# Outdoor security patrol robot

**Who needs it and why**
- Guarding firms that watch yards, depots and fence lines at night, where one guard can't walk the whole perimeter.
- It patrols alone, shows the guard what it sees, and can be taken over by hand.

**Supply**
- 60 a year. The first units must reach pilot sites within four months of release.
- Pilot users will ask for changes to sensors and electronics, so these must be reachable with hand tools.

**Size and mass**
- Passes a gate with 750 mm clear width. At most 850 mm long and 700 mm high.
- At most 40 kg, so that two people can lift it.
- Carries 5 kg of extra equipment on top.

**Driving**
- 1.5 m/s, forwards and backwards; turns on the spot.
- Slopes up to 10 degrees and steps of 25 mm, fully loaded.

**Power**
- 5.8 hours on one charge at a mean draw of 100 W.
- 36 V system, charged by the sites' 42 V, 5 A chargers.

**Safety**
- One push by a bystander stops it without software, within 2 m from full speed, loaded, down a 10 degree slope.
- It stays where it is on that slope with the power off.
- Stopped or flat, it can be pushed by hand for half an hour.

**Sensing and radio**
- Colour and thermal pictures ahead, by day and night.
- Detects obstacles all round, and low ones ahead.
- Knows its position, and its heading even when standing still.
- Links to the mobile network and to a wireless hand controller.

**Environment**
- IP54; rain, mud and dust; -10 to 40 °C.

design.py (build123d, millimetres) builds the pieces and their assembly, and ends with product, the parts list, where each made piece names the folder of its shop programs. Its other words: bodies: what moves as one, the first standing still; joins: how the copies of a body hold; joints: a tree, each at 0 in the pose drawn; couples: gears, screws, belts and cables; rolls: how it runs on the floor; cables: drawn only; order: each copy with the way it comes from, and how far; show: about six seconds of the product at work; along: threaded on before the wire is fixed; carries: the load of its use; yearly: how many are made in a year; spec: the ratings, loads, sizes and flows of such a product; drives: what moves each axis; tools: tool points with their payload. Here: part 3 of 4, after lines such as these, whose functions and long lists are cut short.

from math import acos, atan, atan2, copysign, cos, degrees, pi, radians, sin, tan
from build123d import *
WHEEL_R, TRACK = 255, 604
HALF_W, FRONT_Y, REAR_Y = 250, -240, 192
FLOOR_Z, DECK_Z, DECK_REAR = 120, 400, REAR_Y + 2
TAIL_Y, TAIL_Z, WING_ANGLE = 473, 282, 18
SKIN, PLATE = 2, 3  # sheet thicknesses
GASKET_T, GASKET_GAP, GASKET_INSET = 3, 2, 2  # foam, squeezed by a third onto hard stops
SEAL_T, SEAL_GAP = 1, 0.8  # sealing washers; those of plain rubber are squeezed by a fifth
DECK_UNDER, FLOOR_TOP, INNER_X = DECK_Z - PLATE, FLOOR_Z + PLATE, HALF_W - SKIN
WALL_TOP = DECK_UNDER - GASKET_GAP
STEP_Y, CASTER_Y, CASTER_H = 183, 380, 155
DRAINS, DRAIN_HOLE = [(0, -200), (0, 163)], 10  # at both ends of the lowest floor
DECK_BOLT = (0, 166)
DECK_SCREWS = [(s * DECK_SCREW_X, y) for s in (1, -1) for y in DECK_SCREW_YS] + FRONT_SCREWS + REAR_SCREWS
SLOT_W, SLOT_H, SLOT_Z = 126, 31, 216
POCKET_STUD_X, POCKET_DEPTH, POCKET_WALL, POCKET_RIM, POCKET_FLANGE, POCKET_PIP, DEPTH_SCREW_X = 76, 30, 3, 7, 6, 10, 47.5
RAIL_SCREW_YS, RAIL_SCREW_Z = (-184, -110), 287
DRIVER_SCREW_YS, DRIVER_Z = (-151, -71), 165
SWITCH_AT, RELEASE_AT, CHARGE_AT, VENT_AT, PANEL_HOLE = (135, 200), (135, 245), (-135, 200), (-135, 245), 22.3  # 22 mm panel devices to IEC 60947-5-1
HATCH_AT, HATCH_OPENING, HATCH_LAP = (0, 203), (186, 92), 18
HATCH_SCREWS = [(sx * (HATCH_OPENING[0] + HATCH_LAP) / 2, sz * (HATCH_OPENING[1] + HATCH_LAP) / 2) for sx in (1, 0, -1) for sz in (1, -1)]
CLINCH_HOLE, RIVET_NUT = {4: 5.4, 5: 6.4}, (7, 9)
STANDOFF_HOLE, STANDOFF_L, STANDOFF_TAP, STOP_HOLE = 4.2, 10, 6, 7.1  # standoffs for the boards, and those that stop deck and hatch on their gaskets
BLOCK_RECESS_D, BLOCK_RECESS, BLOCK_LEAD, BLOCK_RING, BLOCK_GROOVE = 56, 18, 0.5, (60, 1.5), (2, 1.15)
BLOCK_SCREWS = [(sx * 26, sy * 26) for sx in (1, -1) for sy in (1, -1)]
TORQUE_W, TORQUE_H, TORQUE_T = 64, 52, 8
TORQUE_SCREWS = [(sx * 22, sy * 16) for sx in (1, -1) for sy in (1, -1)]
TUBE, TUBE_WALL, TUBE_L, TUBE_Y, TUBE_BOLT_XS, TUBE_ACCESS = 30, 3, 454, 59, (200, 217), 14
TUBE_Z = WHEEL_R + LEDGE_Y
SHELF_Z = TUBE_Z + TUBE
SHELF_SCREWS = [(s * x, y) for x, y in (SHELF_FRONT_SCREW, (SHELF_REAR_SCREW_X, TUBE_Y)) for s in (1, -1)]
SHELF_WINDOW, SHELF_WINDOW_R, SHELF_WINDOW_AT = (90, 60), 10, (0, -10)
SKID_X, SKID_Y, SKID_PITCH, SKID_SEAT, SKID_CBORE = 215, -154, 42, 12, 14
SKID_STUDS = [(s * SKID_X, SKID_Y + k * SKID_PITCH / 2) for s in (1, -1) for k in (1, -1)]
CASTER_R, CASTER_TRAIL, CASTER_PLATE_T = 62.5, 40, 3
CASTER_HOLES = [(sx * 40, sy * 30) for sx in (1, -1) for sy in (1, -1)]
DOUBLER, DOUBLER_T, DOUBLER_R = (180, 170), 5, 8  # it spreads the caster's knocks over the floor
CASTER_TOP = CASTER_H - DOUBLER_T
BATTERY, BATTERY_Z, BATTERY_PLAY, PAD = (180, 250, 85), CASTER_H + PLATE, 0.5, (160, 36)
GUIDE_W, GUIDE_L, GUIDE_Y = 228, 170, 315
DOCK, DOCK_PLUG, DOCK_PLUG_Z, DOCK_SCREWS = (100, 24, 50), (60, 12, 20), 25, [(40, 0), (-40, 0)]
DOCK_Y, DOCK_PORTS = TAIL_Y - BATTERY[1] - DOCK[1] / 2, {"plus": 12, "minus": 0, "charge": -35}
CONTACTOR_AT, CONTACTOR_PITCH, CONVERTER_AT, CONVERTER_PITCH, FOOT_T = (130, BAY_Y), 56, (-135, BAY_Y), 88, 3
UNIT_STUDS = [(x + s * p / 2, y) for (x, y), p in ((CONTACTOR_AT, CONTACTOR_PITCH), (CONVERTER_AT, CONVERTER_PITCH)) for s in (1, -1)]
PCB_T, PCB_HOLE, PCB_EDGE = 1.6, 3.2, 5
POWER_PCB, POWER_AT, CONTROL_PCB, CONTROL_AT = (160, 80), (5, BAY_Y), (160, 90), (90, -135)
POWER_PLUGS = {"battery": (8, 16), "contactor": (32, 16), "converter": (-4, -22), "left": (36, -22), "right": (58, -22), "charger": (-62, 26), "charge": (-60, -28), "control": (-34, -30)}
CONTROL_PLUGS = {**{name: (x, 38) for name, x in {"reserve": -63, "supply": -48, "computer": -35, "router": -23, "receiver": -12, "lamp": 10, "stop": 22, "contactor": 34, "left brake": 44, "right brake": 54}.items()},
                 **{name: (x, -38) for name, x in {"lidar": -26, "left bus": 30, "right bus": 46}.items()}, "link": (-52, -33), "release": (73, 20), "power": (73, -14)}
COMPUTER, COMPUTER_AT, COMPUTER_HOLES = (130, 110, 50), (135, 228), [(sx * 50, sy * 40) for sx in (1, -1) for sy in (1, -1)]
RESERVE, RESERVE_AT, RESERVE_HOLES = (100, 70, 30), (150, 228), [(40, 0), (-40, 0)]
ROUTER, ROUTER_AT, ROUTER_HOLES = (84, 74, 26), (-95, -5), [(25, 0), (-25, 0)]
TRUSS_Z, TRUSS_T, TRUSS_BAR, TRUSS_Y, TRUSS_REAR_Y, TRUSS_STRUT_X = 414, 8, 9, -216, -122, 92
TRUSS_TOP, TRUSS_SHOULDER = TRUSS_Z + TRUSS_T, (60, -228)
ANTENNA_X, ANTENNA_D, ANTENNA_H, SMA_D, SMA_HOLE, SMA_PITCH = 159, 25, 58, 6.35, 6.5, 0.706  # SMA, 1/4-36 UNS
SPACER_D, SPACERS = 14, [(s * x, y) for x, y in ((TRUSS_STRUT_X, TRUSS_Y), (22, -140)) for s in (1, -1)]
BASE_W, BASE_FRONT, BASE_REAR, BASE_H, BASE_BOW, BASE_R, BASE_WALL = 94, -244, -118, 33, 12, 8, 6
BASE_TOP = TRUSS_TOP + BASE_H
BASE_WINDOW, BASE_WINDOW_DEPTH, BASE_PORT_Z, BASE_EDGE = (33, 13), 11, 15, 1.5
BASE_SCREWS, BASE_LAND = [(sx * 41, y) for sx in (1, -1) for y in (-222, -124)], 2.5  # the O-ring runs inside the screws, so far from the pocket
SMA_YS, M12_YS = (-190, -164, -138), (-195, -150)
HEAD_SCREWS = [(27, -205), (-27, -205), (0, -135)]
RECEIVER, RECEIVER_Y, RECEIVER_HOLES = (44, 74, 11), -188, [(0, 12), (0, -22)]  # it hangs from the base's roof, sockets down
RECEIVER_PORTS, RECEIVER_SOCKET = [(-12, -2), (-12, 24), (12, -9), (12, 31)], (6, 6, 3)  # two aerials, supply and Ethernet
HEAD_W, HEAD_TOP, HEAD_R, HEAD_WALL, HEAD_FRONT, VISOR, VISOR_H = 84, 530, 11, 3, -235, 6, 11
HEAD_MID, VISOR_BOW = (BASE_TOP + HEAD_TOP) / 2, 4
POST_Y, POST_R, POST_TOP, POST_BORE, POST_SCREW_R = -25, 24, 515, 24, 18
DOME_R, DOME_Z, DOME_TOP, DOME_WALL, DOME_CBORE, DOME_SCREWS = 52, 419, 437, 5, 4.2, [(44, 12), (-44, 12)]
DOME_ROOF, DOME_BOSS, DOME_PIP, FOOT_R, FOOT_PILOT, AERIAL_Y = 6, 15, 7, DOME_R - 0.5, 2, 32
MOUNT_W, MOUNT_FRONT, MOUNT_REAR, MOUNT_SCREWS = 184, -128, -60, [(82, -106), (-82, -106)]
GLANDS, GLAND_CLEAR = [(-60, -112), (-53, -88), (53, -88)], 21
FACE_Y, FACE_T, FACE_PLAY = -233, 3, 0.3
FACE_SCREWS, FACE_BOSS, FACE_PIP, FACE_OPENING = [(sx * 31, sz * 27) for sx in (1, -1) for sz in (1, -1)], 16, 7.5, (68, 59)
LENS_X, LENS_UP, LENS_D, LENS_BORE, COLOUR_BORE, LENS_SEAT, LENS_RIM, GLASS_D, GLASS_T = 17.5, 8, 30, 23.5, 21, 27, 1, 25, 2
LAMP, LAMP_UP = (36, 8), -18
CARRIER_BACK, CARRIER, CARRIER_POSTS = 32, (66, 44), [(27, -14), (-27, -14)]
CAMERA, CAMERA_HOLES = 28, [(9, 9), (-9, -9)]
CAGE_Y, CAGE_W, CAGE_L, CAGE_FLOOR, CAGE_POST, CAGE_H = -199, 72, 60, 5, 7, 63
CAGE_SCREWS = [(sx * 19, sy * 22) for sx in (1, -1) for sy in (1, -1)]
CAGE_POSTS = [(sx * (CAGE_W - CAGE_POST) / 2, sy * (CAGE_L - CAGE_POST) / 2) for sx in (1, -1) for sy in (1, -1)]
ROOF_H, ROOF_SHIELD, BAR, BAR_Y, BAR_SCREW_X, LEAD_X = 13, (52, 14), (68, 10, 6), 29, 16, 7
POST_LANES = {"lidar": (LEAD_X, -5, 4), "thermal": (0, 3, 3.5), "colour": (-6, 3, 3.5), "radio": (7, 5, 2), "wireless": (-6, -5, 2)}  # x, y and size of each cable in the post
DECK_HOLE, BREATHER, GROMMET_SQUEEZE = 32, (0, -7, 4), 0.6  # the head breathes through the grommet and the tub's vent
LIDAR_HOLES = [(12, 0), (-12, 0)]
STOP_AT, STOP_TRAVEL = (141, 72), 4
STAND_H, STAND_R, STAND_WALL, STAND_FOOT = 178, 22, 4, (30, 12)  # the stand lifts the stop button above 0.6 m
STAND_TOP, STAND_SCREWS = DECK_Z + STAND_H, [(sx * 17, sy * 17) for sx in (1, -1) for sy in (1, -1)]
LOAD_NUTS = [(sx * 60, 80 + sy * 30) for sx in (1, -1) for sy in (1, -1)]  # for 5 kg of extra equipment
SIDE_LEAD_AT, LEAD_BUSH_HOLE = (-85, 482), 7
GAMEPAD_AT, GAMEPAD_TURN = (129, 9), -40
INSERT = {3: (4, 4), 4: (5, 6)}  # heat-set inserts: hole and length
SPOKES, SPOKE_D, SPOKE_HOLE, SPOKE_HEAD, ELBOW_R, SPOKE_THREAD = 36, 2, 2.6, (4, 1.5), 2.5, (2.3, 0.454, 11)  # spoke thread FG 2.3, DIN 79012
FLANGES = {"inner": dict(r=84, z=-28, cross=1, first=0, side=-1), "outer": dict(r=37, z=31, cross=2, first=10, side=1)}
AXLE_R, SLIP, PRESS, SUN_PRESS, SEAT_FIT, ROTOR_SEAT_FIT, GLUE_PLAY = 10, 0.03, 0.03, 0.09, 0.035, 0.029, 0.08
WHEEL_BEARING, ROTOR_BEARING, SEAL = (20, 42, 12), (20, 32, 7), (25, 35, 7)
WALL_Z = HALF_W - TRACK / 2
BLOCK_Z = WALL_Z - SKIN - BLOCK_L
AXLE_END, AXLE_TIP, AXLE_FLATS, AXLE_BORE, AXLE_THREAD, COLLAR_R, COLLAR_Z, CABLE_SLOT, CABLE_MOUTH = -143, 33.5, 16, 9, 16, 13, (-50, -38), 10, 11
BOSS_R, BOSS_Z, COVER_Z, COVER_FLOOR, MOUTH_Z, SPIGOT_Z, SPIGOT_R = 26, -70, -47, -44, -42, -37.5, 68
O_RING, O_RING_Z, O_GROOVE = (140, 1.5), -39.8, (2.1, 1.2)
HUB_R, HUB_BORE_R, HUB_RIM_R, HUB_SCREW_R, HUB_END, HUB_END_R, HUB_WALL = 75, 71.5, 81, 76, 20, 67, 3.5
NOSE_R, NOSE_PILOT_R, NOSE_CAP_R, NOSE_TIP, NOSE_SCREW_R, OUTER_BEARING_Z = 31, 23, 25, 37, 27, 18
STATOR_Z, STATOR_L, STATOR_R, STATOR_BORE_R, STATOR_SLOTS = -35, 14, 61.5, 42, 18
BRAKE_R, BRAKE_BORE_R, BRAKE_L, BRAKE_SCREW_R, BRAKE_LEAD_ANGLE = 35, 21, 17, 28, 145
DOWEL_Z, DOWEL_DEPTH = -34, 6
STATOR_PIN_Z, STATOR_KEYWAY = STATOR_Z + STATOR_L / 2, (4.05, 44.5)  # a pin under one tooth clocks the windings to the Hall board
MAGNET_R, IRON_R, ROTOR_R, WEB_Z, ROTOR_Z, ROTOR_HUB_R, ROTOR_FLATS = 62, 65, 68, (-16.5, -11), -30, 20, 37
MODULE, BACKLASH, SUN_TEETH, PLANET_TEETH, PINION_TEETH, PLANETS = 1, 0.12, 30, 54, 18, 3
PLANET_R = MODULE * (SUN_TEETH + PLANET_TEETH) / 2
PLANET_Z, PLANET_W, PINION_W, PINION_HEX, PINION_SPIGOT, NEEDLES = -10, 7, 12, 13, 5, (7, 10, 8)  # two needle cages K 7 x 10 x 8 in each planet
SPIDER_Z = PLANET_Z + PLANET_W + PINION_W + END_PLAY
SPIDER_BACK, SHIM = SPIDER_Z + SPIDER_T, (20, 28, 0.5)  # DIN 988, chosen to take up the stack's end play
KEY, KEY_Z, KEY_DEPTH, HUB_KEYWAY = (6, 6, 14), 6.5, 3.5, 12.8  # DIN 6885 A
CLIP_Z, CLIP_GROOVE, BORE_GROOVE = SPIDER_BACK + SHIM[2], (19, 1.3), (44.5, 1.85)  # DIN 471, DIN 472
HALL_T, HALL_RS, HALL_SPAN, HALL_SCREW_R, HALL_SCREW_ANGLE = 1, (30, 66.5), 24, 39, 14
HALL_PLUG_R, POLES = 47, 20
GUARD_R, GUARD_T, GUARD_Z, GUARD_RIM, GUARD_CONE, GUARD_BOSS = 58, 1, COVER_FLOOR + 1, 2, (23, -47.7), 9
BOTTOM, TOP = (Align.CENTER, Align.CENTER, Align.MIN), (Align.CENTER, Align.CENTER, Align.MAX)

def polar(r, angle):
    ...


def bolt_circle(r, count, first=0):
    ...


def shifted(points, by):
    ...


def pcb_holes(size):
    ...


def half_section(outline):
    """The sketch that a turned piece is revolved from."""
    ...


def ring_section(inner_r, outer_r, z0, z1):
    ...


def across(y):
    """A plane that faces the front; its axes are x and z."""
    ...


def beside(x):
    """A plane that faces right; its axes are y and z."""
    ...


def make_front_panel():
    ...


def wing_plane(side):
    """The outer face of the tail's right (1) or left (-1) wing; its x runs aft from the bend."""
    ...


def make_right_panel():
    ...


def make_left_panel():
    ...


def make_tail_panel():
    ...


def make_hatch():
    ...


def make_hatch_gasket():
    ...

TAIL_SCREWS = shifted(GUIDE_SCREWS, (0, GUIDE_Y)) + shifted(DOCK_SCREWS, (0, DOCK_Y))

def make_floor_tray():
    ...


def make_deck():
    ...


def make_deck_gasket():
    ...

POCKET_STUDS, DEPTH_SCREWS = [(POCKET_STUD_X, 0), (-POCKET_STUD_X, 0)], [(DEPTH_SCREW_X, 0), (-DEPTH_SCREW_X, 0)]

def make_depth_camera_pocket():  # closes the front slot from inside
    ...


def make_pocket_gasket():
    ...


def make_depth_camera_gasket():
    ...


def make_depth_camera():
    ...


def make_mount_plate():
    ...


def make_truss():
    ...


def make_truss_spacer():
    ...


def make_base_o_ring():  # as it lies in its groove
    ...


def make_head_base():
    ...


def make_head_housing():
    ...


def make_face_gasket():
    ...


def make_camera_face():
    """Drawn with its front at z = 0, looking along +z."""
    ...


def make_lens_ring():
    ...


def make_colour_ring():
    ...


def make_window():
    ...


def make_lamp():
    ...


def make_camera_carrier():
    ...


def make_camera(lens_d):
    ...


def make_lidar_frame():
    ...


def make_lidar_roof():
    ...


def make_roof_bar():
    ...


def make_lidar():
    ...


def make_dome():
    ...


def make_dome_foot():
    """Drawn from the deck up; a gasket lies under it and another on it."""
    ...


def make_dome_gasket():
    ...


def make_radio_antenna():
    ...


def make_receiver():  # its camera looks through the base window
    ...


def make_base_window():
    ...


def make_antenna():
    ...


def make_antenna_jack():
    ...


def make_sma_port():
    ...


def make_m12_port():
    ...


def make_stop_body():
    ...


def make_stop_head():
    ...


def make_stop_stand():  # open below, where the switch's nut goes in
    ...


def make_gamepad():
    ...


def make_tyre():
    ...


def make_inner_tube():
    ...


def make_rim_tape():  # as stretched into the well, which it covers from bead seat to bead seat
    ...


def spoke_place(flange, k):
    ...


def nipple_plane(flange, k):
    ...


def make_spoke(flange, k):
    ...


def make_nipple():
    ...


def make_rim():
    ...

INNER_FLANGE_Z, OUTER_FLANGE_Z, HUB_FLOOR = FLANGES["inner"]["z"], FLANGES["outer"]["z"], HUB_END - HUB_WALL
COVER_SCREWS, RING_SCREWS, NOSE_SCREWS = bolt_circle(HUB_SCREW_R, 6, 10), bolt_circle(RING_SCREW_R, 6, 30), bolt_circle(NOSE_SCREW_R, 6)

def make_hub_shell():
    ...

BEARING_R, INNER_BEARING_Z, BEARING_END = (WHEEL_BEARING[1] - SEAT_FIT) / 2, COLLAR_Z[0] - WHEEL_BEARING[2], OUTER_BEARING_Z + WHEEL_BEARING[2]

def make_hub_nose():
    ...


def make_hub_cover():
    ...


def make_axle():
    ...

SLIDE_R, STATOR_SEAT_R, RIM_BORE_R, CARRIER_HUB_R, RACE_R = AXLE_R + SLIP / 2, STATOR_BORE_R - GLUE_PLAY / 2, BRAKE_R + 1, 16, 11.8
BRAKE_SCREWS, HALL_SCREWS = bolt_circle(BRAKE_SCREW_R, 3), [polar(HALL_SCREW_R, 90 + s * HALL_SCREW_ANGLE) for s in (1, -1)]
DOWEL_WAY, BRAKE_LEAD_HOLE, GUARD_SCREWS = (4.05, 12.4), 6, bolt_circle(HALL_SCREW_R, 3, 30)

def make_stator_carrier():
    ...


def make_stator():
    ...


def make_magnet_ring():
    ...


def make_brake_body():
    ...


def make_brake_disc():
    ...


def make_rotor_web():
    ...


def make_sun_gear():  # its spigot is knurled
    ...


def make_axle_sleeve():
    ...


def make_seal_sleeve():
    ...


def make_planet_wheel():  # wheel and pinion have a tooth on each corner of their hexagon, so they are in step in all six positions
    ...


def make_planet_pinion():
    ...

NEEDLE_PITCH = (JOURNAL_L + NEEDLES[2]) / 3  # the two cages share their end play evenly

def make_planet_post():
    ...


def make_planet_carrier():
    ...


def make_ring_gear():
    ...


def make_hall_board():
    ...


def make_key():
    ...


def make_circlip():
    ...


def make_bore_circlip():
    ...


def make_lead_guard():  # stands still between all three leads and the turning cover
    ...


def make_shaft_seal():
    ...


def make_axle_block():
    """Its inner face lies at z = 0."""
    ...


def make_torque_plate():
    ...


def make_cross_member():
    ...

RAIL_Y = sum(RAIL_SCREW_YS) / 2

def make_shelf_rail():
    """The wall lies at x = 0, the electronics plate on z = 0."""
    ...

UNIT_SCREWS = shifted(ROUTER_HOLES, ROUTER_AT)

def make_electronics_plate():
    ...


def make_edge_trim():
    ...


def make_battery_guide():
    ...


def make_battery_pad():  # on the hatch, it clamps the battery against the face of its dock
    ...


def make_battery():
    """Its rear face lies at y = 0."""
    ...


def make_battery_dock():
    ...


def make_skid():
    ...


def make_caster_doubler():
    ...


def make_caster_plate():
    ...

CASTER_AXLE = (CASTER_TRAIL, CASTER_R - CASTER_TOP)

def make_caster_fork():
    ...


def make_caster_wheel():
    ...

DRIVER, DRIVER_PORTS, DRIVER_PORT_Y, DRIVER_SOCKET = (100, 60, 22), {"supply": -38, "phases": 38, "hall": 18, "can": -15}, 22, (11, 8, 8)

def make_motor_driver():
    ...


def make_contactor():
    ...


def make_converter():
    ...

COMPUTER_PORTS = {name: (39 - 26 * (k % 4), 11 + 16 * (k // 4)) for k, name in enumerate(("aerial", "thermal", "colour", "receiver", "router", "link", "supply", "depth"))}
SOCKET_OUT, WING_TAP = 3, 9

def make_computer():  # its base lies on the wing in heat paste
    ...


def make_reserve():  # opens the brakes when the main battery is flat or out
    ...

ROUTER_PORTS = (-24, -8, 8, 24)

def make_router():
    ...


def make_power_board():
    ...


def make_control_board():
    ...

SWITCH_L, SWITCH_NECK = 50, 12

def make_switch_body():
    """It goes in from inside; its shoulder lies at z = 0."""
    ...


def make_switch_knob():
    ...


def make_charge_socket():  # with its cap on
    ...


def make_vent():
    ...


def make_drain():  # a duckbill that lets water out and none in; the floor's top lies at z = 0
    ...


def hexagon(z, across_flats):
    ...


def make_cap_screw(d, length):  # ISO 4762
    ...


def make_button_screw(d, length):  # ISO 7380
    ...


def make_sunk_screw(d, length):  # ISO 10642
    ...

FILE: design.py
def make_tapping_screw(d=2.9, length=9.5):
    with BuildPart() as screw:
        revolve(half_section([(0, -length), (0.3, -length), (d / 2, 2.3 - length), (d / 2, 0), (2.75, 0), (2.75, 1.4), (1.8, 2.4), (0, 2.4)]), Axis.Z)
        with Locations((0, 0, 2.4)):
            for turn in (0, 90):
                Box(3, 0.6, 1.3, rotation=(0, 0, turn), align=TOP, mode=Mode.SUBTRACT)
    return screw.part


def make_thumb_screw():  # DIN 464 M5 x 12
    with BuildPart() as screw:
        revolve(half_section([(0, -12), (2.5, -12, 0.5), (2.5, 0), (5, 0), (5, 7.5), (10, 7.5, 0.4), (10, 11.5, 0.4), (0, 11.5)]), Axis.Z)
    return screw.part


def make_nut(d, across_flats, h, collar=0):
    with BuildPart() as nut:
        extrude(hexagon(0, across_flats), h)
        if collar:
            Cylinder(across_flats / 2 - 0.25, h + collar, align=BOTTOM)
        Hole(d / 2)
    return nut.part


def make_ring(bore, outside, width):
    """Washers, bushes, inserts, standoffs and the rings of ball bearings."""
    with BuildPart() as ring:
        revolve(ring_section(bore / 2, outside / 2, min(width, 0), max(width, 0)), Axis.Z)
    return ring.part


def make_clinch_nut(d):
    body, h = {4: (7.9, 2), 5: (8.7, 2)}[d]
    with BuildPart() as nut:
        revolve(half_section([(d / 2, -0.9), (CLINCH_HOLE[d] / 2, -0.9), (CLINCH_HOLE[d] / 2, 0), (body / 2, 0), (body / 2, h), (d / 2, h)]), Axis.Z)
    return nut.part


def make_load_nut():  # M5, closed at its far end against rain
    with BuildPart() as nut:
        revolve(half_section([(2.5, -0.9), (CLINCH_HOLE[5] / 2, -0.9), (CLINCH_HOLE[5] / 2, 0), (4.35, 0), (4.35, 9.6), (0, 9.6), (0, 7.5), (2.5, 7.5)]), Axis.Z)
    return nut.part


def make_blind_standoff():
    with BuildPart() as standoff:
        Cylinder(STANDOFF_HOLE / 2, STANDOFF_L, align=BOTTOM)
        with Locations((0, 0, STANDOFF_L)):
            Hole(3 / 2, STANDOFF_TAP)
    return standoff.part


def make_pin(d, length):
    """Dowels and clinch studs."""
    with BuildPart() as pin:
        revolve(half_section([(0, 0), (d / 2, 0), (d / 2, length, 0.1 * d), (0, length)]), Axis.Z)
    return pin.part


def make_o_ring(bore, cord):
    with BuildPart() as ring:
        Torus((bore + cord) / 2, cord / 2)
    return ring.part


def make_gland():  # M12 x 1.5
    with BuildPart() as gland:
        revolve(half_section([(0, -8), (6, -8), (6, 5.5), (8.35, 5.5), (8.35, 16), (7.95, 17), (6, 22), (0, 22)]), Axis.Z)
        extrude(hexagon(0, 15), 3.5)
        Hole(3.3)
    return gland.part


def make_grommet():
    neck, rim = (DECK_HOLE + GROMMET_SQUEEZE) / 2, DECK_HOLE / 2 + 3
    with BuildPart() as grommet:
        revolve(half_section([(0, -2), (rim, -2, 1), (rim, 0), (neck, 0), (neck, PLATE), (rim, PLATE), (rim, PLATE + 4, 1), (0, PLATE + 4)]), Axis.Z)
        for x, y, d in (*POST_LANES.values(), BREATHER):
            with Locations((x, y)):
                Hole(d / 2)
    return grommet.part


# ================================================================ places
FLIP = Rot(180, 0, 0)
SIDES = (1, -1)
HUBS = [Plane((s * TRACK / 2, 0, WHEEL_R), x_dir=(0, s, 0), z_dir=(s, 0, 0)).location for s in SIDES]
PLANET_PLACES = [hub * Rot(0, 0, 360 * k / PLANETS) * Pos(PLANET_R, 0) for hub in HUBS for k in range(PLANETS)]
DRIVER_Y = sum(DRIVER_SCREW_YS) / 2
DRIVERS = [Plane((s * INNER_X, DRIVER_Y, DRIVER_Z), x_dir=(0, -s, 0), z_dir=(-s, 0, 0)).location for s in SIDES]
FACE = across(FACE_Y).location * Pos(0, HEAD_MID)
LENSES = [FACE * Pos(s * LENS_X, LENS_UP) for s in SIDES]
CAGE = Pos(0, CAGE_Y, HEAD_TOP)
CASTER = Pos(0, CASTER_Y, CASTER_TOP)
POCKET = Plane((0, FRONT_Y + SKIN, SLOT_Z), x_dir=(1, 0, 0), z_dir=(0, 1, 0)).location
SHELF_TOP, STOP_Z, RECEIVER_Z = SHELF_Z + PLATE, STAND_TOP + SEAL_GAP, BASE_TOP - BASE_WALL - RECEIVER[2]
POWER_POSTS, CONTROL_POSTS = shifted(pcb_holes(POWER_PCB), POWER_AT), shifted(pcb_holes(CONTROL_PCB), CONTROL_AT)
POST_SCREWS = shifted(bolt_circle(POST_SCREW_R, 3, 90), (0, POST_Y))


def up(places, z, frame=Pos()):
    """Places at a height, for pieces that stand upright."""
    return [frame * Pos(x, y, z) for x, y in places]


def down(places, z, frame=Pos()):
    return [place * FLIP for place in up(places, z, frame)]


def in_hubs(*places):
    return [hub * place for hub in HUBS for place in places]


def on_walls(x, ys, z):
    return [Plane((s * x, y, z), z_dir=(s, 0, 0)).location for s in SIDES for y in ys]


def on_rear(place, out=0):
    return Plane((place[0], TAIL_Y + out, place[1]), x_dir=(1, 0, 0), z_dir=(0, 1, 0)).location


def in_wing(side, place):
    """On the inner face of a wing, with z inward and y up."""
    wing = wing_plane(side)
    return Plane(wing.origin + wing.x_dir * place[0] - wing.z_dir * SKIN + Vector(0, 0, place[1]), x_dir=wing.x_dir * -side, z_dir=-wing.z_dir).location


def spoke_places(flange, first):
    return in_hubs(*[spoke_place(flange, k) for k in range(first, SPOKES // 2, 2)])


HATCH, SWITCH, RELEASE = on_rear(HATCH_AT, GASKET_GAP), on_rear(SWITCH_AT, -SKIN - SEAL_GAP), on_rear(RELEASE_AT, -SKIN - SEAL_GAP)
COMPUTER_PLACE, RESERVE_PLACE = in_wing(-1, COMPUTER_AT), in_wing(1, RESERVE_AT)
WING_SCREWS = down(COMPUTER_HOLES, -SKIN, COMPUTER_PLACE) + down(RESERVE_HOLES, -SKIN, RESERVE_PLACE)
SIDE_SCREWS, FLOOR_SCREWS, TRUSS_SCREWS = on_walls(HALF_W, DRIVER_SCREW_YS, DRIVER_Z) + on_walls(HALF_W, RAIL_SCREW_YS, RAIL_SCREW_Z), down(TAIL_SCREWS, CASTER_H), down(SPACERS, DECK_UNDER)
ON_SEAL = Pos(0, 0, SEAL_T)
NIPPLES = [(flange, k) for flange in FLANGES for k in range(SPOKES // 2)]

if __name__ == "__main__":
    def each(piece, places):
        return [place * piece for place in places]

    assembly = Compound(children=[
        # shell
        Pos() * make_floor_tray(),  # Floor tray-1
        Pos() * make_front_panel(),  # Front panel-1
        Pos() * make_right_panel(),  # Right panel-1
        Pos() * make_left_panel(),  # Left panel-1
        Pos() * make_tail_panel(),  # Tail panel-1
        *each(make_drain(), up(DRAINS, FLOOR_TOP)),  # Drain valve
        Pos(0, 0, DECK_Z) * make_deck(),  # Deck-1
        Pos(0, 0, DECK_UNDER) * make_deck_gasket(),  # Deck gasket-1
        *each(make_clinch_nut(4), down(MOUNT_SCREWS + shifted(DOME_SCREWS, (0, POST_Y)), DECK_UNDER)),  # Clinch nut M4
        *each(make_clinch_nut(5), [p * FLIP for p in on_walls(INNER_X - SKIN, RAIL_SCREW_YS, RAIL_SCREW_Z)] + up(TAIL_SCREWS[:4], BATTERY_Z + SKIN)),  # Clinch nut M5
        *each(make_ring(5, RIVET_NUT[0], -RIVET_NUT[1]), up(SHELF_SCREWS, SHELF_Z)),  # Rivet nut
        *each(make_load_nut(), down(LOAD_NUTS, DECK_UNDER)),  # Load nut
        *each(make_pin(4, 12), up(UNIT_STUDS, FLOOR_Z)),  # Floor stud
        *each(make_pin(4, 16), up(POCKET_STUDS, -SKIN, POCKET)),  # Pocket stud
        *each(make_pin(6, 25), down(CASTER_HOLES, DOUBLER_T + PLATE, CASTER)),  # Caster stud
        *each(make_pin(5, 25), down(SKID_STUDS, FLOOR_TOP)),  # Skid stud
        *each(make_blind_standoff(), up(POWER_POSTS, FLOOR_Z) + up(CONTROL_POSTS, SHELF_Z)),  # Standoff M3

        *each(make_ring(4, STOP_HOLE, SKIN + GASKET_GAP), up(DECK_SCREWS, WALL_TOP - SKIN) + up(HATCH_SCREWS, -SKIN - GASKET_GAP, HATCH)),  # Standoff M4
        Pos(*DECK_BOLT, WALL_TOP - SKIN) * make_ring(5, STOP_HOLE, SKIN + GASKET_GAP),  # Standoff M5-1
        *each(make_sunk_screw(4, 8), up(DECK_SCREWS, DECK_Z - 0.1)),  # Deck screw
        Pos(*DECK_BOLT, DECK_Z) * make_cap_screw(5, 8),  # Deck bolt-1
        HATCH * make_hatch(),  # Hatch-1
        HATCH * make_hatch_gasket(),  # Hatch gasket-1
        *each(make_button_screw(4, 8), up(HATCH_SCREWS, PLATE, HATCH)),  # Hatch screw
        POCKET * make_depth_camera_pocket(),  # Depth camera pocket-1
        POCKET * Pos(0, 0, GASKET_GAP) * make_pocket_gasket(),  # Pocket gasket-1
        POCKET * Pos(0, 0, POCKET_DEPTH) * make_depth_camera_gasket(),  # Depth camera gasket-1
        POCKET * Pos(0, 0, POCKET_DEPTH - GASKET_GAP) * FLIP * make_depth_camera(),  # Depth camera-1
        *each(make_button_screw(4, 10), up(DEPTH_SCREWS, POCKET_DEPTH + POCKET_WALL, POCKET)),  # Depth camera screw
        *each(make_nut(4, 7, 3.2, 1.8), up(UNIT_STUDS, FLOOR_TOP + FOOT_T) + up(POCKET_STUDS, POCKET_FLANGE, POCKET)),  # Lock nut M4
        # frame
        *each(make_axle_block(), in_hubs(Pos(0, 0, BLOCK_Z))),  # Axle block
        *each(make_o_ring(*BLOCK_RING), in_hubs(Pos(0, 0, WALL_Z - SKIN - BLOCK_GROOVE[1] / 2))),  # Block O-ring
        *each(make_button_screw(6, 12), in_hubs(*up(BLOCK_SCREWS, WALL_Z))),  # Block screw
        *each(make_torque_plate(), in_hubs(Pos(0, 0, BLOCK_Z))),  # Torque plate
        *each(make_cap_screw(6, 20), in_hubs(*down(TORQUE_SCREWS, BLOCK_Z - TORQUE_T))),  # Torque screw
        *each(make_cross_member(), up([(0, TUBE_Y), (0, -TUBE_Y)], TUBE_Z + TUBE / 2)),  # Cross member
        *each(make_cap_screw(8, 16), up([(s * x, t * TUBE_Y) for s in SIDES for t in SIDES for x in TUBE_BOLT_XS], TUBE_Z + TUBE_WALL)),  # Frame bolt
        *each(make_skid(), up([(s * SKID_X, SKID_Y) for s in SIDES], FLOOR_Z)),  # Skid
        *each(make_ring(5.3, 10, 1), down(SKID_STUDS, FLOOR_Z - SKID_SEAT)),  # Skid washer
        *each(make_nut(5, 8, 4.7, 1.5), down(SKID_STUDS, FLOOR_Z - SKID_SEAT - 1)),  # Skid nut
        CASTER * make_caster_doubler(),  # Caster doubler-1
        CASTER * make_caster_plate(),  # Caster plate-1
        CASTER * make_caster_fork(),  # Caster fork-1
        CASTER * Pos(0, *CASTER_AXLE) * Rot(0, 90, 0) * make_caster_wheel(),  # Caster wheel-1
        *each(make_ring(6.4, 12, 1.6), down(CASTER_HOLES, -CASTER_PLATE_T, CASTER)),  # Caster washer
        *each(make_nut(6, 10, 5.2, 1.8), down(CASTER_HOLES, -CASTER_PLATE_T - 1.6, CASTER)),  # Caster nut
        # wheels
        *each(make_tyre(), HUBS),  # Tyre
        *each(make_inner_tube(), HUBS),  # Inner tube
        *each(make_rim_tape(), HUBS),  # Rim tape
        *each(make_rim(), HUBS),  # Rim
        *each(make_spoke("inner", 0), spoke_places("inner", 0)),  # Inner leading spoke
        *each(make_spoke("inner", 1), spoke_places("inner", 1)),  # Inner trailing spoke
        *each(make_spoke("outer", 0), spoke_places("outer", 0)),  # Outer leading spoke
        *each(make_spoke("outer", 1), spoke_places("outer", 1)),  # Outer trailing spoke
        *each(make_nipple(), in_hubs(*[nipple_plane(*n).location for n in NIPPLES])),  # Nipple
        *each(make_hub_shell(), HUBS),  # Hub shell
        *each(make_hub_nose(), HUBS),  # Hub nose
        *each(make_hub_cover(), HUBS),  # Hub cover
        *each(make_sunk_screw(4, 12), in_hubs(*down(COVER_SCREWS, COVER_Z + 0.1))),  # Cover screw
        *each(make_sunk_screw(3, 10), in_hubs(*down(NOSE_SCREWS, HUB_FLOOR + 0.08))),  # Nose screw
        *each(make_o_ring(*O_RING), in_hubs(Pos(0, 0, O_RING_Z))),  # Cover O-ring
        *each(make_shaft_seal(), in_hubs(Pos(0, 0, BOSS_Z))),  # Shaft seal
        *each(make_seal_sleeve(), HUBS),  # Seal sleeve
        # hub drives
        *each(make_axle(), HUBS),  # Axle
        *each(make_ring(17, 30, 3), in_hubs(Pos(0, 0, BLOCK_Z - TORQUE_T) * FLIP)),  # Axle washer
        *each(make_nut(AXLE_THREAD, 24, 14.8, 4.8), in_hubs(Pos(0, 0, BLOCK_Z - TORQUE_T - 3) * FLIP)),  # Axle nut
        *each(make_ring(WHEEL_BEARING[0], 27, WHEEL_BEARING[2]), in_hubs(Pos(0, 0, INNER_BEARING_Z), Pos(0, 0, OUTER_BEARING_Z))),  # Wheel bearing inner
        *each(make_ring(27.5, *WHEEL_BEARING[1:]), in_hubs(Pos(0, 0, INNER_BEARING_Z), Pos(0, 0, OUTER_BEARING_Z))),  # Wheel bearing outer
        *each(make_bore_circlip(), in_hubs(Pos(0, 0, COLLAR_Z[0] + 0.03))),  # Bore circlip
        *each(make_ring(*SHIM), in_hubs(Pos(0, 0, SPIDER_BACK))),  # Shim
        *each(make_circlip(), in_hubs(Pos(0, 0, CLIP_Z + 0.03))),  # Axle circlip
        *each(make_pin(4, 8), in_hubs(Pos(0, DOWEL_DEPTH - AXLE_R, DOWEL_Z) * Rot(90, 0, 0))),  # Dowel
        *each(make_stator_carrier(), HUBS),  # Stator carrier
        *each(make_pin(4, 8), in_hubs(Pos(-RIM_BORE_R, 0, STATOR_PIN_Z) * Rot(0, -90, 0))),  # Stator pin
        *each(make_stator(), HUBS),  # Stator
        *each(make_brake_body(), HUBS),  # Brake body
        *each(make_brake_disc(), HUBS),  # Brake disc
        *each(make_sunk_screw(3, 8), in_hubs(*down(BRAKE_SCREWS, COLLAR_Z[1] + 0.08))),  # Brake screw
        *each(make_lead_guard(), HUBS),  # Lead guard
        *each(make_sunk_screw(3, 10), in_hubs(*down(GUARD_SCREWS, GUARD_Z + 0.08))),  # Guard screw
        *each(make_hall_board(), in_hubs(Pos(0, 0, COLLAR_Z[1]) * Rot(0, 180, 0))),  # Hall board
        *each(make_button_screw(3, 6), in_hubs(*down(HALL_SCREWS, COLLAR_Z[1] - HALL_T)) + up(POWER_POSTS, FLOOR_Z + STANDOFF_L + PCB_T) + up(CONTROL_POSTS, SHELF_Z + STANDOFF_L + PCB_T)),  # Board screw
        *each(make_rotor_web(), HUBS),  # Rotor web
        *each(make_magnet_ring(), HUBS),  # Magnet ring
        *each(make_ring(ROTOR_BEARING[0], 23.8, ROTOR_BEARING[2]), in_hubs(Pos(0, 0, ROTOR_Z + ROTOR_BEARING[2]), Pos(0, 0, ROTOR_Z))),  # Rotor bearing inner
        *each(make_ring(24.3, *ROTOR_BEARING[1:]), in_hubs(Pos(0, 0, ROTOR_Z + ROTOR_BEARING[2]), Pos(0, 0, ROTOR_Z))),  # Rotor bearing outer
        *each(make_sun_gear(), in_hubs(Rot(0, 0, 180 / SUN_TEETH))),  # Sun gear
        *each(make_axle_sleeve(), HUBS),  # Axle sleeve
        *each(make_key(), in_hubs(Pos(0, KEY_DEPTH - AXLE_R, KEY_Z) * Rot(90, 0, 0))),  # Key
        *each(make_planet_carrier(), HUBS),  # Planet carrier
        *each(make_planet_post(), [p * Pos(0, 0, SPIDER_Z) for p in PLANET_PLACES]),  # Planet post
        *each(make_planet_wheel(), [p * Pos(0, 0, PLANET_Z) for p in PLANET_PLACES]),  # Planet wheel
        *each(make_planet_pinion(), [p * Pos(0, 0, PLANET_Z + PLANET_W) for p in PLANET_PLACES]),  # Planet pinion
        *each(make_ring(*NEEDLES), [p * Pos(0, 0, SPIDER_Z - k * NEEDLE_PITCH) for p in PLANET_PLACES for k in (2, 1)]),  # Needle cage
        *each(make_ring_gear(), HUBS),  # Ring gear
        *each(make_sunk_screw(4, 20), in_hubs(*up(RING_SCREWS, HUB_END - 0.1))),  # Ring screw
        # supply and control
        Pos(0, GUIDE_Y, BATTERY_Z) * make_battery_guide(),  # Battery guide-1
        Pos(0, TAIL_Y, BATTERY_Z) * make_battery(),  # Battery-1
        Pos(0, DOCK_Y, BATTERY_Z) * make_battery_dock(),  # Battery dock-1
        on_rear((0, BATTERY_Z + DOCK_PLUG_Z), GASKET_GAP) * make_battery_pad(),  # Battery pad-1
        *each(make_ring(5.2, 10, SEAL_T), SIDE_SCREWS + FLOOR_SCREWS + TRUSS_SCREWS + WING_SCREWS),  # Bonded seal
        *each(make_button_screw(5, 10), [p * ON_SEAL for p in FLOOR_SCREWS]),  # Floor screw
        *each(make_motor_driver(), DRIVERS),  # Motor driver
        *each(make_button_screw(5, 10), [p * ON_SEAL for p in SIDE_SCREWS + WING_SCREWS]),  # Side screw
        Pos(*CONTACTOR_AT, FLOOR_TOP) * make_contactor(),  # Contactor-1
        Pos(*CONVERTER_AT, FLOOR_TOP) * Rot(0, 0, 180) * make_converter(),  # Converter-1
        Pos(*POWER_AT, FLOOR_Z + STANDOFF_L) * make_power_board(),  # Power board-1
        SWITCH * make_switch_body(),  # Main switch-1
        SWITCH * make_switch_knob(),  # Main switch knob-1
        RELEASE * make_switch_body(),  # Release switch-1
        RELEASE * make_switch_knob(),  # Release knob-1
        RESERVE_PLACE * make_reserve(),  # Reserve battery-1
        on_rear(CHARGE_AT, SEAL_GAP) * make_charge_socket(),  # Charge socket-1
        on_rear(VENT_AT, SEAL_GAP) * make_vent(),  # Vent-1
        *each(make_ring(22, 30, SEAL_T), [on_rear(SWITCH_AT, -SKIN) * FLIP, on_rear(CHARGE_AT), Pos(*STOP_AT, STAND_TOP), on_rear(RELEASE_AT, -SKIN) * FLIP]),  # Panel washer
        *each(make_nut(22, 27, 5), [on_rear(SWITCH_AT), on_rear(CHARGE_AT, -SKIN) * FLIP] + down([STOP_AT], STAND_TOP - STAND_WALL) + [on_rear(RELEASE_AT)]),  # Panel nut
        *each(make_ring(12, 15, SEAL_T), [on_rear(VENT_AT)] + up(GLANDS, DECK_Z)),  # Gland washer
        *each(make_nut(12, 17, 4), [on_rear(VENT_AT, -SKIN) * FLIP] + down(GLANDS, DECK_UNDER)),  # Gland nut
        *each(make_shelf_rail(), [Pos(s * INNER_X, RAIL_Y, SHELF_Z) * Rot(0, 0, 90 - 90 * s) for s in SIDES]),  # Shelf rail
        Pos(0, 0, SHELF_Z) * make_electronics_plate(),  # Electronics plate-1
        Pos(*SHELF_WINDOW_AT, SHELF_Z) * make_edge_trim(),  # Edge trim-1
        *each(make_thumb_screw(), up(SHELF_SCREWS, SHELF_TOP)),  # Thumb screw
        COMPUTER_PLACE * make_computer(),  # Computer-1
        Pos(*ROUTER_AT, SHELF_TOP) * make_router(),  # Router-1
        *each(make_button_screw(4, 8), down(UNIT_SCREWS, SHELF_Z)),  # Unit screw
        Pos(*CONTROL_AT, SHELF_Z + STANDOFF_L) * make_control_board(),  # Control board-1
        # sensor deck
        Pos(0, 0, DECK_Z) * make_mount_plate(),  # Mount plate-1
        *each(make_button_screw(4, 10), up(MOUNT_SCREWS, DECK_Z + PLATE)),  # Mount screw
        Pos(0, POST_Y, DECK_UNDER) * make_grommet(),  # Grommet-1
        *each(make_gland(), up(GLANDS, DECK_Z + SEAL_GAP)),  # Gland
        *each(make_truss_spacer(), up(SPACERS, DECK_Z)),  # Truss spacer
        *each(make_cap_screw(5, 25), [p * ON_SEAL for p in TRUSS_SCREWS]),  # Truss screw
        Pos(0, 0, TRUSS_Z) * make_truss(),  # Truss-1
        *each(make_antenna(), up([(s * ANTENNA_X, TRUSS_Y) for s in SIDES], TRUSS_TOP)),  # Antenna
        *each(make_antenna_jack(), [Pos(s * ANTENNA_X, TRUSS_Y, TRUSS_Z) * Rot(0, 0, 90 - 90 * s) for s in SIDES]),  # Antenna jack
        Pos(0, 0, TRUSS_TOP) * make_head_base(),  # Head base-1
        Pos(0, 0, TRUSS_TOP + BLOCK_GROOVE[1] / 2) * make_base_o_ring(),  # Base O-ring-1
        across(BASE_FRONT + 1.5).location * Pos(0, TRUSS_TOP + BASE_PORT_Z) * make_base_window(),  # Base window-1
        *each(make_sma_port(), [Plane((BASE_W / 2, y, TRUSS_TOP + BASE_PORT_Z), z_dir=(1, 0, 0)).location for y in SMA_YS]),  # SMA port
        *each(make_m12_port(), [Plane((-BASE_W / 2, y, TRUSS_TOP + BASE_PORT_Z), z_dir=(-1, 0, 0)).location for y in M12_YS]),  # M12 port
        Pos(0, RECEIVER_Y, TRUSS_TOP) * make_receiver(),  # Satellite receiver-1
        *each(make_button_screw(3, 14), down(BASE_SCREWS, TRUSS_Z)),  # Base screw
        *each(make_button_screw(3, 16), down(shifted(RECEIVER_HOLES, (0, RECEIVER_Y)), RECEIVER_Z)),  # Receiver screw
        Pos() * make_head_housing(),  # Head housing-1
        *each(make_ring(4, LEAD_BUSH_HOLE + 0.4, -4), [Pos(LEAD_X, POST_Y + POST_LANES["lidar"][1], POST_TOP), beside(HEAD_W / 2 - 2.5).location * Pos(SIDE_LEAD_AT)]),  # Lead bush
        *each(make_ring(4, INSERT[4][0], -INSERT[4][1]), down(HEAD_SCREWS, BASE_TOP) + down(POST_SCREWS, DOME_TOP) + down(shifted(STAND_SCREWS, STOP_AT), DECK_Z)),  # Insert M4
        *each(make_cap_screw(4, 12), down(HEAD_SCREWS, BASE_TOP - BASE_WALL) + down(POST_SCREWS, DOME_TOP - DOME_ROOF)),  # Head screw
        *each(make_ring(3, INSERT[3][0], -INSERT[3][1]), up(FACE_SCREWS, -FACE_T, FACE) + up(CAGE_SCREWS, 0, CAGE) + down(CARRIER_POSTS, -CARRIER_BACK, FACE)),  # Insert M3
        FACE * make_camera_face(),  # Camera face-1
        FACE * Pos(0, 0, -FACE_T) * make_face_gasket(),  # Face gasket-1
        *each(make_button_screw(3, 8), up(FACE_SCREWS, 0, FACE)),  # Face screw
        LENSES[0] * make_lens_ring(),  # Lens ring-1
        LENSES[1] * make_colour_ring(),  # Colour ring-1
        LENSES[0] * make_window(),  # Thermal window-1
        LENSES[1] * make_window(),  # Colour window-1
        FACE * Pos(0, LAMP_UP) * make_lamp(),  # Lamp-1
        FACE * Pos(0, 0, -CARRIER_BACK) * make_camera_carrier(),  # Camera carrier-1
        LENSES[0] * Pos(0, 0, -CARRIER_BACK) * make_camera(19),  # Thermal camera-1
        LENSES[1] * Pos(0, 0, -CARRIER_BACK) * make_camera(15),  # Colour camera-1
        *each(make_button_screw(3, 6), [p for lens in LENSES for p in down(CAMERA_HOLES, -CARRIER_BACK - SKIN, lens)] + down(CARRIER_POSTS, -CARRIER_BACK - SKIN, FACE)),  # Camera screw
        CAGE * make_lidar_frame(),  # Lidar frame-1
        *each(make_button_screw(3, 10), up(CAGE_SCREWS, CAGE_FLOOR, CAGE)),  # Frame screw
        CAGE * Pos(0, 0, CAGE_FLOOR) * make_lidar(),  # Lidar-1
        *each(make_sunk_screw(3, 10), down(LIDAR_HOLES, 0.08, CAGE)),  # Lidar screw
        CAGE * Pos(0, 0, CAGE_H) * make_lidar_roof(),  # Lidar roof-1
        CAGE * Pos(0, BAR_Y, CAGE_H + ROOF_H) * make_roof_bar(),  # Roof bar-1
        *each(make_tapping_screw(), up(CAGE_POSTS, CAGE_H + 3, CAGE) + up([(s * BAR_SCREW_X, BAR_Y) for s in SIDES], CAGE_H + ROOF_H + BAR[2] - 2, CAGE)),  # Roof screw
        Pos(0, POST_Y, DOME_Z) * make_dome(),  # Dome-1
        Pos(0, POST_Y + AERIAL_Y, DOME_TOP - DOME_ROOF) * make_radio_antenna(),  # Radio antenna-1
        Pos(0, POST_Y - AERIAL_Y, DOME_TOP - DOME_ROOF) * make_radio_antenna(),  # Wireless antenna-1
        Pos(0, POST_Y, DECK_Z) * make_dome_foot(),  # Dome foot-1
        *each(make_dome_gasket(), [Pos(0, POST_Y, z) for z in (DECK_Z + GASKET_GAP, DOME_Z)]),  # Dome gasket
        *each(make_cap_screw(4, 40), up(shifted(DOME_SCREWS, (0, POST_Y)), DOME_TOP - DOME_CBORE)),  # Dome screw
        Pos(*STOP_AT, STOP_Z) * make_stop_body(),  # Stop switch-1
        Pos(*STOP_AT, STOP_Z) * make_stop_head(),  # Stop button-1
        Pos(*STOP_AT, DECK_Z) * make_stop_stand(),  # Stop stand-1
        *each(make_button_screw(4, 10), down(shifted(STAND_SCREWS, STOP_AT), DECK_UNDER)),  # Stand screw
        Pos(*GAMEPAD_AT, DECK_Z) * Rot(0, 0, GAMEPAD_TURN) * make_gamepad(),  # Game controller-1
    ])


# ================================================================ cables
def lead(d, finish, *corners, bend=3.5):
    """A cable on the chassis that runs straight from corner to corner, and bends there at so many diameters, or at the corner's own radius."""
    points, radii = [Vector(p[:3]) for p in corners], [p[3] if len(p) > 3 else bend * d for p in corners]
    ways = [(b - a).normalized() for a, b in zip(points, points[1:])]
    through = [(points[0], ways[0])]
    for corner, radius, before, after in zip(points[1:], radii[1:], ways, ways[1:]):
        setback = radius * tan(radians(before.get_angle(after) / 2))
        through += [(corner - before * setback, before), (corner + after * setback, after)]
    through.append((points[-1], ways[-1]))
    return {"d": d, "finish": finish, "through": [["chassis", [round(v, 2) for v in p], [round(v, 4) for v in way]] for p, way in through]}


def rise(x, y, z0, z1):
    return [(x, y, z0), (x, y, z1)]


def power_plug(name, z, pin=0):
    """From a plug of the power board up to a height; the pins of an XT60 are -1 and 1."""
    x, y = shifted([POWER_PLUGS[name]], POWER_AT)[0]
    return rise(x + 3.6 * pin, y, FLOOR_Z + STANDOFF_L + PCB_T, z)


def control_plug(name, z):
    return rise(*shifted([CONTROL_PLUGS[name]], CONTROL_AT)[0], SHELF_Z + STANDOFF_L + PCB_T, z)


def driver_port(hub, name, x):
    """Into a driver's socket, from so far off the robot's middle."""
    mouth = (DRIVERS[hub] * Pos(DRIVER_PORTS[name], DRIVER_PORT_Y, DRIVER[2] + DRIVER_SOCKET[2])).position
    return [(copysign(x, mouth.X), mouth.Y, mouth.Z), tuple(mouth)]


def computer_port(name, z):
    """From a height into a socket of the computer, with 57 to 83 of room for the plug and the bend; the lower sockets are entered from further off."""
    up_by, out = COMPUTER_PORTS[name]
    return above([tuple((COMPUTER_PLACE * Pos(-COMPUTER[0] / 2 - SOCKET_OUT - reach, up_by, out)).position) for reach in (70 - up_by / 3, 0)], z)


def receiver_port(k, z):
    return rise(*shifted(RECEIVER_PORTS, (0, RECEIVER_Y))[k], z, RECEIVER_Z - RECEIVER_SOCKET[2])


def router_port(k, z):
    return rise(ROUTER_AT[0] + ROUTER_PORTS[k], ROUTER_AT[1] + 20, z, SHELF_TOP + ROUTER[2] + 3)


def dock_port(name, y):
    return [(DOCK_PORTS[name], at, BATTERY_Z + DOCK_PLUG_Z) for at in (DOCK_Y - DOCK[1] / 2 - 3, y)]


def slack(x0, x1, y, z):
    """The far end of a service loop, which lets the deck be lifted before its leads are unplugged."""
    return [(x0, y, z), (x1, y, z)]


def down_post(name, z0, z1):
    x, y, _ = POST_LANES[name]
    return rise(x, POST_Y + y, z0, z1)


def above(corners, z):
    """The corners, entered from a height over the first."""
    return [(*corners[0][:2], z), *corners]


def through_axle(hub, lane, start, *inside):
    """Along a lane of the axle's bore, out of its collar and on behind the stator."""
    return [tuple((HUBS[hub] * Pos(p)).position) for p in ((*lane[:2], AXLE_END - start), lane, *inside)]


RED_LEAD, BLACK_LEAD, GREY_LEAD, TEAL_LEAD, COAX = "red plastic", "black rubber", "grey plastic", "#1f93b5 plastic", "#d9b8b4 plastic"
PORT_Z, JACK_Z, LENS_Z, CARRIER_Y = TRUSS_TOP + BASE_PORT_Z, TRUSS_Z - 5.5, HEAD_MID + LENS_UP, FACE_Y + CARRIER_BACK
SMA_X, M12_X, JACK_X, CONTACTOR_TOP = BASE_W / 2 + 14, -BASE_W / 2 - 22, ANTENNA_X - 12, FLOOR_TOP + 56
LOOP_Z, LIDAR_PORT_Z, PIGTAIL_Z, AERIAL_Z = 350, HEAD_TOP + CAGE_FLOOR + 7, TRUSS_TOP + 3, DOME_TOP - DOME_ROOF - 1
lidar_way = down_post("lidar", 533, LOOP_Z - 8)
converter_port = lambda s: [(CONVERTER_AT[0] + 20 * s, CONVERTER_AT[1] - y, FLOOR_TOP + 14) for y in (42, 70)]
rear_port = lambda place, dx, depth: [(place[0] + dx, TAIL_Y - depth - k, place[1]) for k in (30, 0)]
switch_port = lambda place, dx: rear_port(place, dx, SKIN + SEAL_GAP + SWITCH_L)
reserve_port = [tuple((RESERVE_PLACE * Pos(RESERVE[0] / 2 + SOCKET_OUT + reach, 0, RESERVE[2] / 2)).position) for reach in (45, 0)]

# Supply rails and what they feed
#   36 V, 30 A: battery (fuse and protection inside) - dock - main switch - power board, 4 mm2.
#   36 V drive, 2 x 12 A peak: power board - contactor - a 15 A fuse and a twin lead of 1.5 mm2 for each motor driver (20 A). A relay first charges this rail
#   through 22 ohm; the controller reads its voltage, closes the contactor at 90 %, and will not start again if the rail stays up after a stop.
#   42 V, 5 A charge: socket - 7.5 A fuse and blocking diode on the power board - the battery's own port. The plug's third pin holds contactor and brakes off.
#   12 V, 10 A: power board - 5 A fuse - converter - control board, which feeds computer with cameras (2.5 A), router and receiver (0.8 A), lamp (0.1 A),
#   brakes and contactor (1.3 A) and the reserve's charger (0.2 A), each through a resettable fuse that holds a third more at 65 C.
#   12 V reserve, 3 A: reserve battery - control board - release switch - both brakes.
#   5 V, 2 A, and 3.3 V: made on the control board, for the lidar and the logic. The cameras take 5 V from the computer's USB, the Hall boards from their drivers.
# Each motor: three phases (1 mm2, PTFE) and a five-core Hall lead from its driver through the hollow axle, whose plug housings are clipped on after threading.
# The drivers hang on the control board's CAN bus, and hold torque that brakes or reverses the robot to 12 N m a wheel, so that the caster stays down.
# Each brake: a two-core lead through the axle, from a low-side switch on the control board.
# The stop switch has two channels, both read by the controller: one feeds contactor and brakes and arms the relay, the other the drivers' safe-torque-off inputs.
# The release switch opens the first channel and puts the brakes on the reserve, so that a stopped, dead or flat robot can be pushed.
# Computer: USB to the control board, and to the depth, thermal and colour camera; Ethernet to receiver and router. Lidar: serial line to the control board.
# Coax: two satellite antennas to the receiver, the LTE antenna to the router, the 2.4 GHz antenna (Wi-Fi, and Bluetooth for the game controller) to the computer. There is no fan.
# A lead of several cores is drawn as one, and its plugs are left out
cables = [
    # on the deck and round the head
    lead(4, BLACK_LEAD, (LEAD_X, CAGE_Y + 20, LIDAR_PORT_Z), (LEAD_X, CAGE_Y + 35, LIDAR_PORT_Z), (LEAD_X, CAGE_Y + 35, 601), (LEAD_X, -90, 591, 120), (*lidar_way[0], 40),
         lidar_way[1], *slack(35, 75, 130, LOOP_Z - 8), *control_plug("lidar", LOOP_Z - 8)[::-1]),
    lead(4, BLACK_LEAD, *control_plug("lamp", LOOP_Z + 8), *slack(115, 53, 120, LOOP_Z + 8), *rise(*GLANDS[2], LOOP_Z + 8, 440), (GLANDS[2][0], *SIDE_LEAD_AT), (12, *SIDE_LEAD_AT),
         (12, -150, 464), (12, -205, 464), (12, FACE_Y + FACE_T + 5, HEAD_MID + LAMP_UP), bend=3.05),
    lead(4, BLACK_LEAD, *control_plug("receiver", LOOP_Z + 16), *slack(93, 45, 110, LOOP_Z + 16), (25, -105, LOOP_Z + 16), *rise(*GLANDS[0], LOOP_Z + 16, 437),
         (-106, -138, 430, 60), (-134, -170, 430, 24), (-112, M12_YS[0], 433, 24), (M12_X, M12_YS[0], PORT_Z)),
    lead(5, TEAL_LEAD, *computer_port("receiver", LOOP_Z + 24)[::-1], *slack(-190, -30, 110, LOOP_Z + 24), *rise(*GLANDS[1], LOOP_Z + 24, 442),
         (-120, -128, 443, 16), (-106, M12_YS[1] - 2, 443, 16), (M12_X, M12_YS[1], PORT_Z)),
    lead(2.5, COAX, (JACK_X, TRUSS_Y, JACK_Z), (128, TRUSS_Y, JACK_Z, 50), (94, -228, 411, 40), (64, -222, 409, 14), *rise(71, SMA_YS[0], 408, PORT_Z), (SMA_X, SMA_YS[0], PORT_Z)),
    lead(2.5, COAX, (-JACK_X, TRUSS_Y, JACK_Z), (-134, TRUSS_Y, JACK_Z, 50), (-84, -236, 410, 120), (-5, -244, 410, 90), (36, -225, 406, 50), *rise(71, SMA_YS[1], 406, PORT_Z), (SMA_X, SMA_YS[1], PORT_Z)),
    # in the head; each port's pigtail crosses to the receiver's far side, and is plugged in before the truss closes the base
    *[lead(1.8, COAX, *[(x, y, z) for x, z in ((BASE_W / 2 - BASE_WALL - 1, PORT_Z), (34, PORT_Z), (22, PIGTAIL_Z))], *receiver_port(k, PIGTAIL_Z)) for k, y in enumerate(SMA_YS[:2])],
    *[lead(3, GREY_LEAD, *[(x, y, z) for x, z in ((BASE_WALL + 2 - BASE_W / 2, PORT_Z), (-34, PORT_Z), (-20, PIGTAIL_Z))], *receiver_port(k, PIGTAIL_Z), bend=3.05) for k, y in enumerate(M12_YS, 2)],
    *[lead(3.5, GREY_LEAD, (s * LENS_X, CARRIER_Y, LENS_Z), (s * LENS_X, -170, LENS_Z), (POST_LANES[name][0], -80, 497), *down_post(name, 497, LOOP_Z),
           *slack(POST_LANES[name][0], x, y, LOOP_Z), *computer_port(name, LOOP_Z))
      for name, s, x, y in (("thermal", 1, -150, 140), ("colour", -1, -215, 130))],
    lead(2, BLACK_LEAD, (10, POST_Y + AERIAL_Y - 7, AERIAL_Z), *down_post("radio", AERIAL_Z - 3, LOOP_Z + 8), *slack(7, -119, 120, LOOP_Z + 8), *router_port(0, LOOP_Z + 8)),
    lead(2, BLACK_LEAD, (-10, POST_Y - AERIAL_Y + 7, AERIAL_Z), *down_post("wireless", AERIAL_Z - 3, LOOP_Z - 8), *slack(-40, -130, 150, LOOP_Z - 8), *computer_port("aerial", LOOP_Z - 8)),
    # 36 V
    lead(4, RED_LEAD, *dock_port("plus", 170), (128, 170, 190), *switch_port(SWITCH_AT, -7)),
    lead(4, RED_LEAD, *power_plug("battery", 200, 1), (30, 162, 200), (142, 162, 200), *switch_port(SWITCH_AT, 7)),
    lead(4, BLACK_LEAD, *dock_port("minus", 165), *power_plug("battery", 183, -1)[::-1]),
    lead(5, BLACK_LEAD, *power_plug("charger", 200), (-115, 200, 200), (-115, 370, 200), *rear_port(CHARGE_AT, 0, 24 - SEAL_GAP)),
    lead(4, BLACK_LEAD, *dock_port("charge", 150), *power_plug("charge", 183)[::-1]),
    *[lead(4, RED_LEAD, *power_plug("contactor", 204 - 4 * s, s), *rise(CONTACTOR_AT[0] - 10 * s, CONTACTOR_AT[1], 204 - 4 * s, CONTACTOR_TOP)) for s in SIDES],
    lead(4, RED_LEAD, *converter_port(1), *power_plug("converter", 166)[::-1]),
    # 12 V and signals
    lead(5, RED_LEAD, *converter_port(-1), *rise(-22, -28, 170, 316), *control_plug("supply", 316)[::-1]),
    lead(4, RED_LEAD, *control_plug("computer", 326), (-20, 90, 326), *computer_port("supply", 326)),
    lead(3, RED_LEAD, *control_plug("router", 334), *router_port(3, 334)),
    lead(4, GREY_LEAD, *control_plug("stop", 330), *slack(185, STOP_AT[0], 140, 330), *rise(*STOP_AT, 330, STOP_Z - 45)),
    lead(3, GREY_LEAD, *control_plug("contactor", 322), *rise(185, 90, 322, 150), (CONTACTOR_AT[0] + 16, CONTACTOR_AT[1] - 10.3, 150)),
    lead(4, GREY_LEAD, *control_plug("power", 312), (190, -130, 312), (165, 86, 312), *power_plug("control", 312)[::-1]),
    lead(5, GREY_LEAD, *control_plug("release", 340), (205, -90, 340), (205, 170, 340), *switch_port(RELEASE_AT, 0)),
    lead(3, RED_LEAD, *control_plug("reserve", 310), (60, -10, 310), (80, 40, 320), *above(reserve_port, 320)),
    lead(4, GREY_LEAD, *control_plug("link", 345), (-170, -70, 312), *computer_port("link", 312)),
    lead(4, TEAL_LEAD, *computer_port("router", 334)[::-1], *router_port(2, 342)),
    lead(3.5, GREY_LEAD, *[(0, y, SLOT_Z) for y in (FRONT_Y + SKIN + POCKET_DEPTH - GASKET_GAP, -160)], (-70, -120, 232), (-70, 100, 232), *computer_port("depth", 232)),
]

for hub, (side, s) in enumerate(zip(("right", "left"), SIDES)):  # to each hub drive
    bus_x, brake_z = control_plug(f"{side} bus", 0)[0][0], 302 - 3 * s
    phase_way = through_axle(hub, (1.7, -0.9, -44.3), 38, (1.7, 20.3, -40), (*polar(STATOR_R - 8.5, 40), -40))
    hall_way = through_axle(hub, (-2.2, -1.2, -41.6), 60, (-2.2, 16, -40.9), (0, 27, -40.4), (0, HALL_PLUG_R - 3, -40.4))
    brake_way = through_axle(hub, (-1.4, 2.3, -45.6), 125, (-1.4, 14.5, -43.2), (*polar(BRAKE_SCREW_R - 2, BRAKE_LEAD_ANGLE - 2), -40.3), (*polar(BRAKE_SCREW_R + 0.5, BRAKE_LEAD_ANGLE + 1), STATOR_Z))
    cables += [lead(5, RED_LEAD, *power_plug(side, 174), *driver_port(hub, "supply", 70)),
               lead(3, GREY_LEAD, *control_plug(f"{side} bus", 305), *rise(bus_x, -222, 305, 246), (bus_x, -170, 246), *above(driver_port(hub, "can", 170), 246)),
               lead(4, BLACK_LEAD, *above(phase_way, 216)[::-1], *above(driver_port(hub, "phases", 150), 216), bend=3.05),
               lead(2.6, GREY_LEAD, *above(hall_way, 226)[::-1], *above(driver_port(hub, "hall", 100), 226), bend=3.05),
               lead(2, RED_LEAD, *control_plug(f"{side} brake", brake_z), *above(brake_way, brake_z), bend=3.05)]


# ================================================================ product
def made(name, material, finish, **more):
    return {name: {"folder": name.lower().replace(" ", "_"), "material": material, "finish": finish, **more}}


def thread(male, d, pitch, start, end):
    return {"male": male, "d": d, "pitch": pitch, "from": list(start), "to": list(end)}


def tapped(places, d, pitch, z0, z1):
    return [thread(False, d, pitch, (x, y, z0), (x, y, z1)) for x, y in places]


def unit(name, finish, grams, material=None, **more):
    return {"bought": name, "finish": finish, "grams": grams, **({"material": material} if material else {}), **more}


def n(name, *numbers):
    return [f"{name}-{k}" for k in numbers]


def span(name, first, last):
    return n(name, *range(first, last + 1))


def of(name, hub, count=1):
    """The copies of a piece in hub 0 (right) or 1 (left)."""
    return span(name, hub * count + 1, (hub + 1) * count)


def joined(some, other, how):
    return [[one, other, how] for one in some]
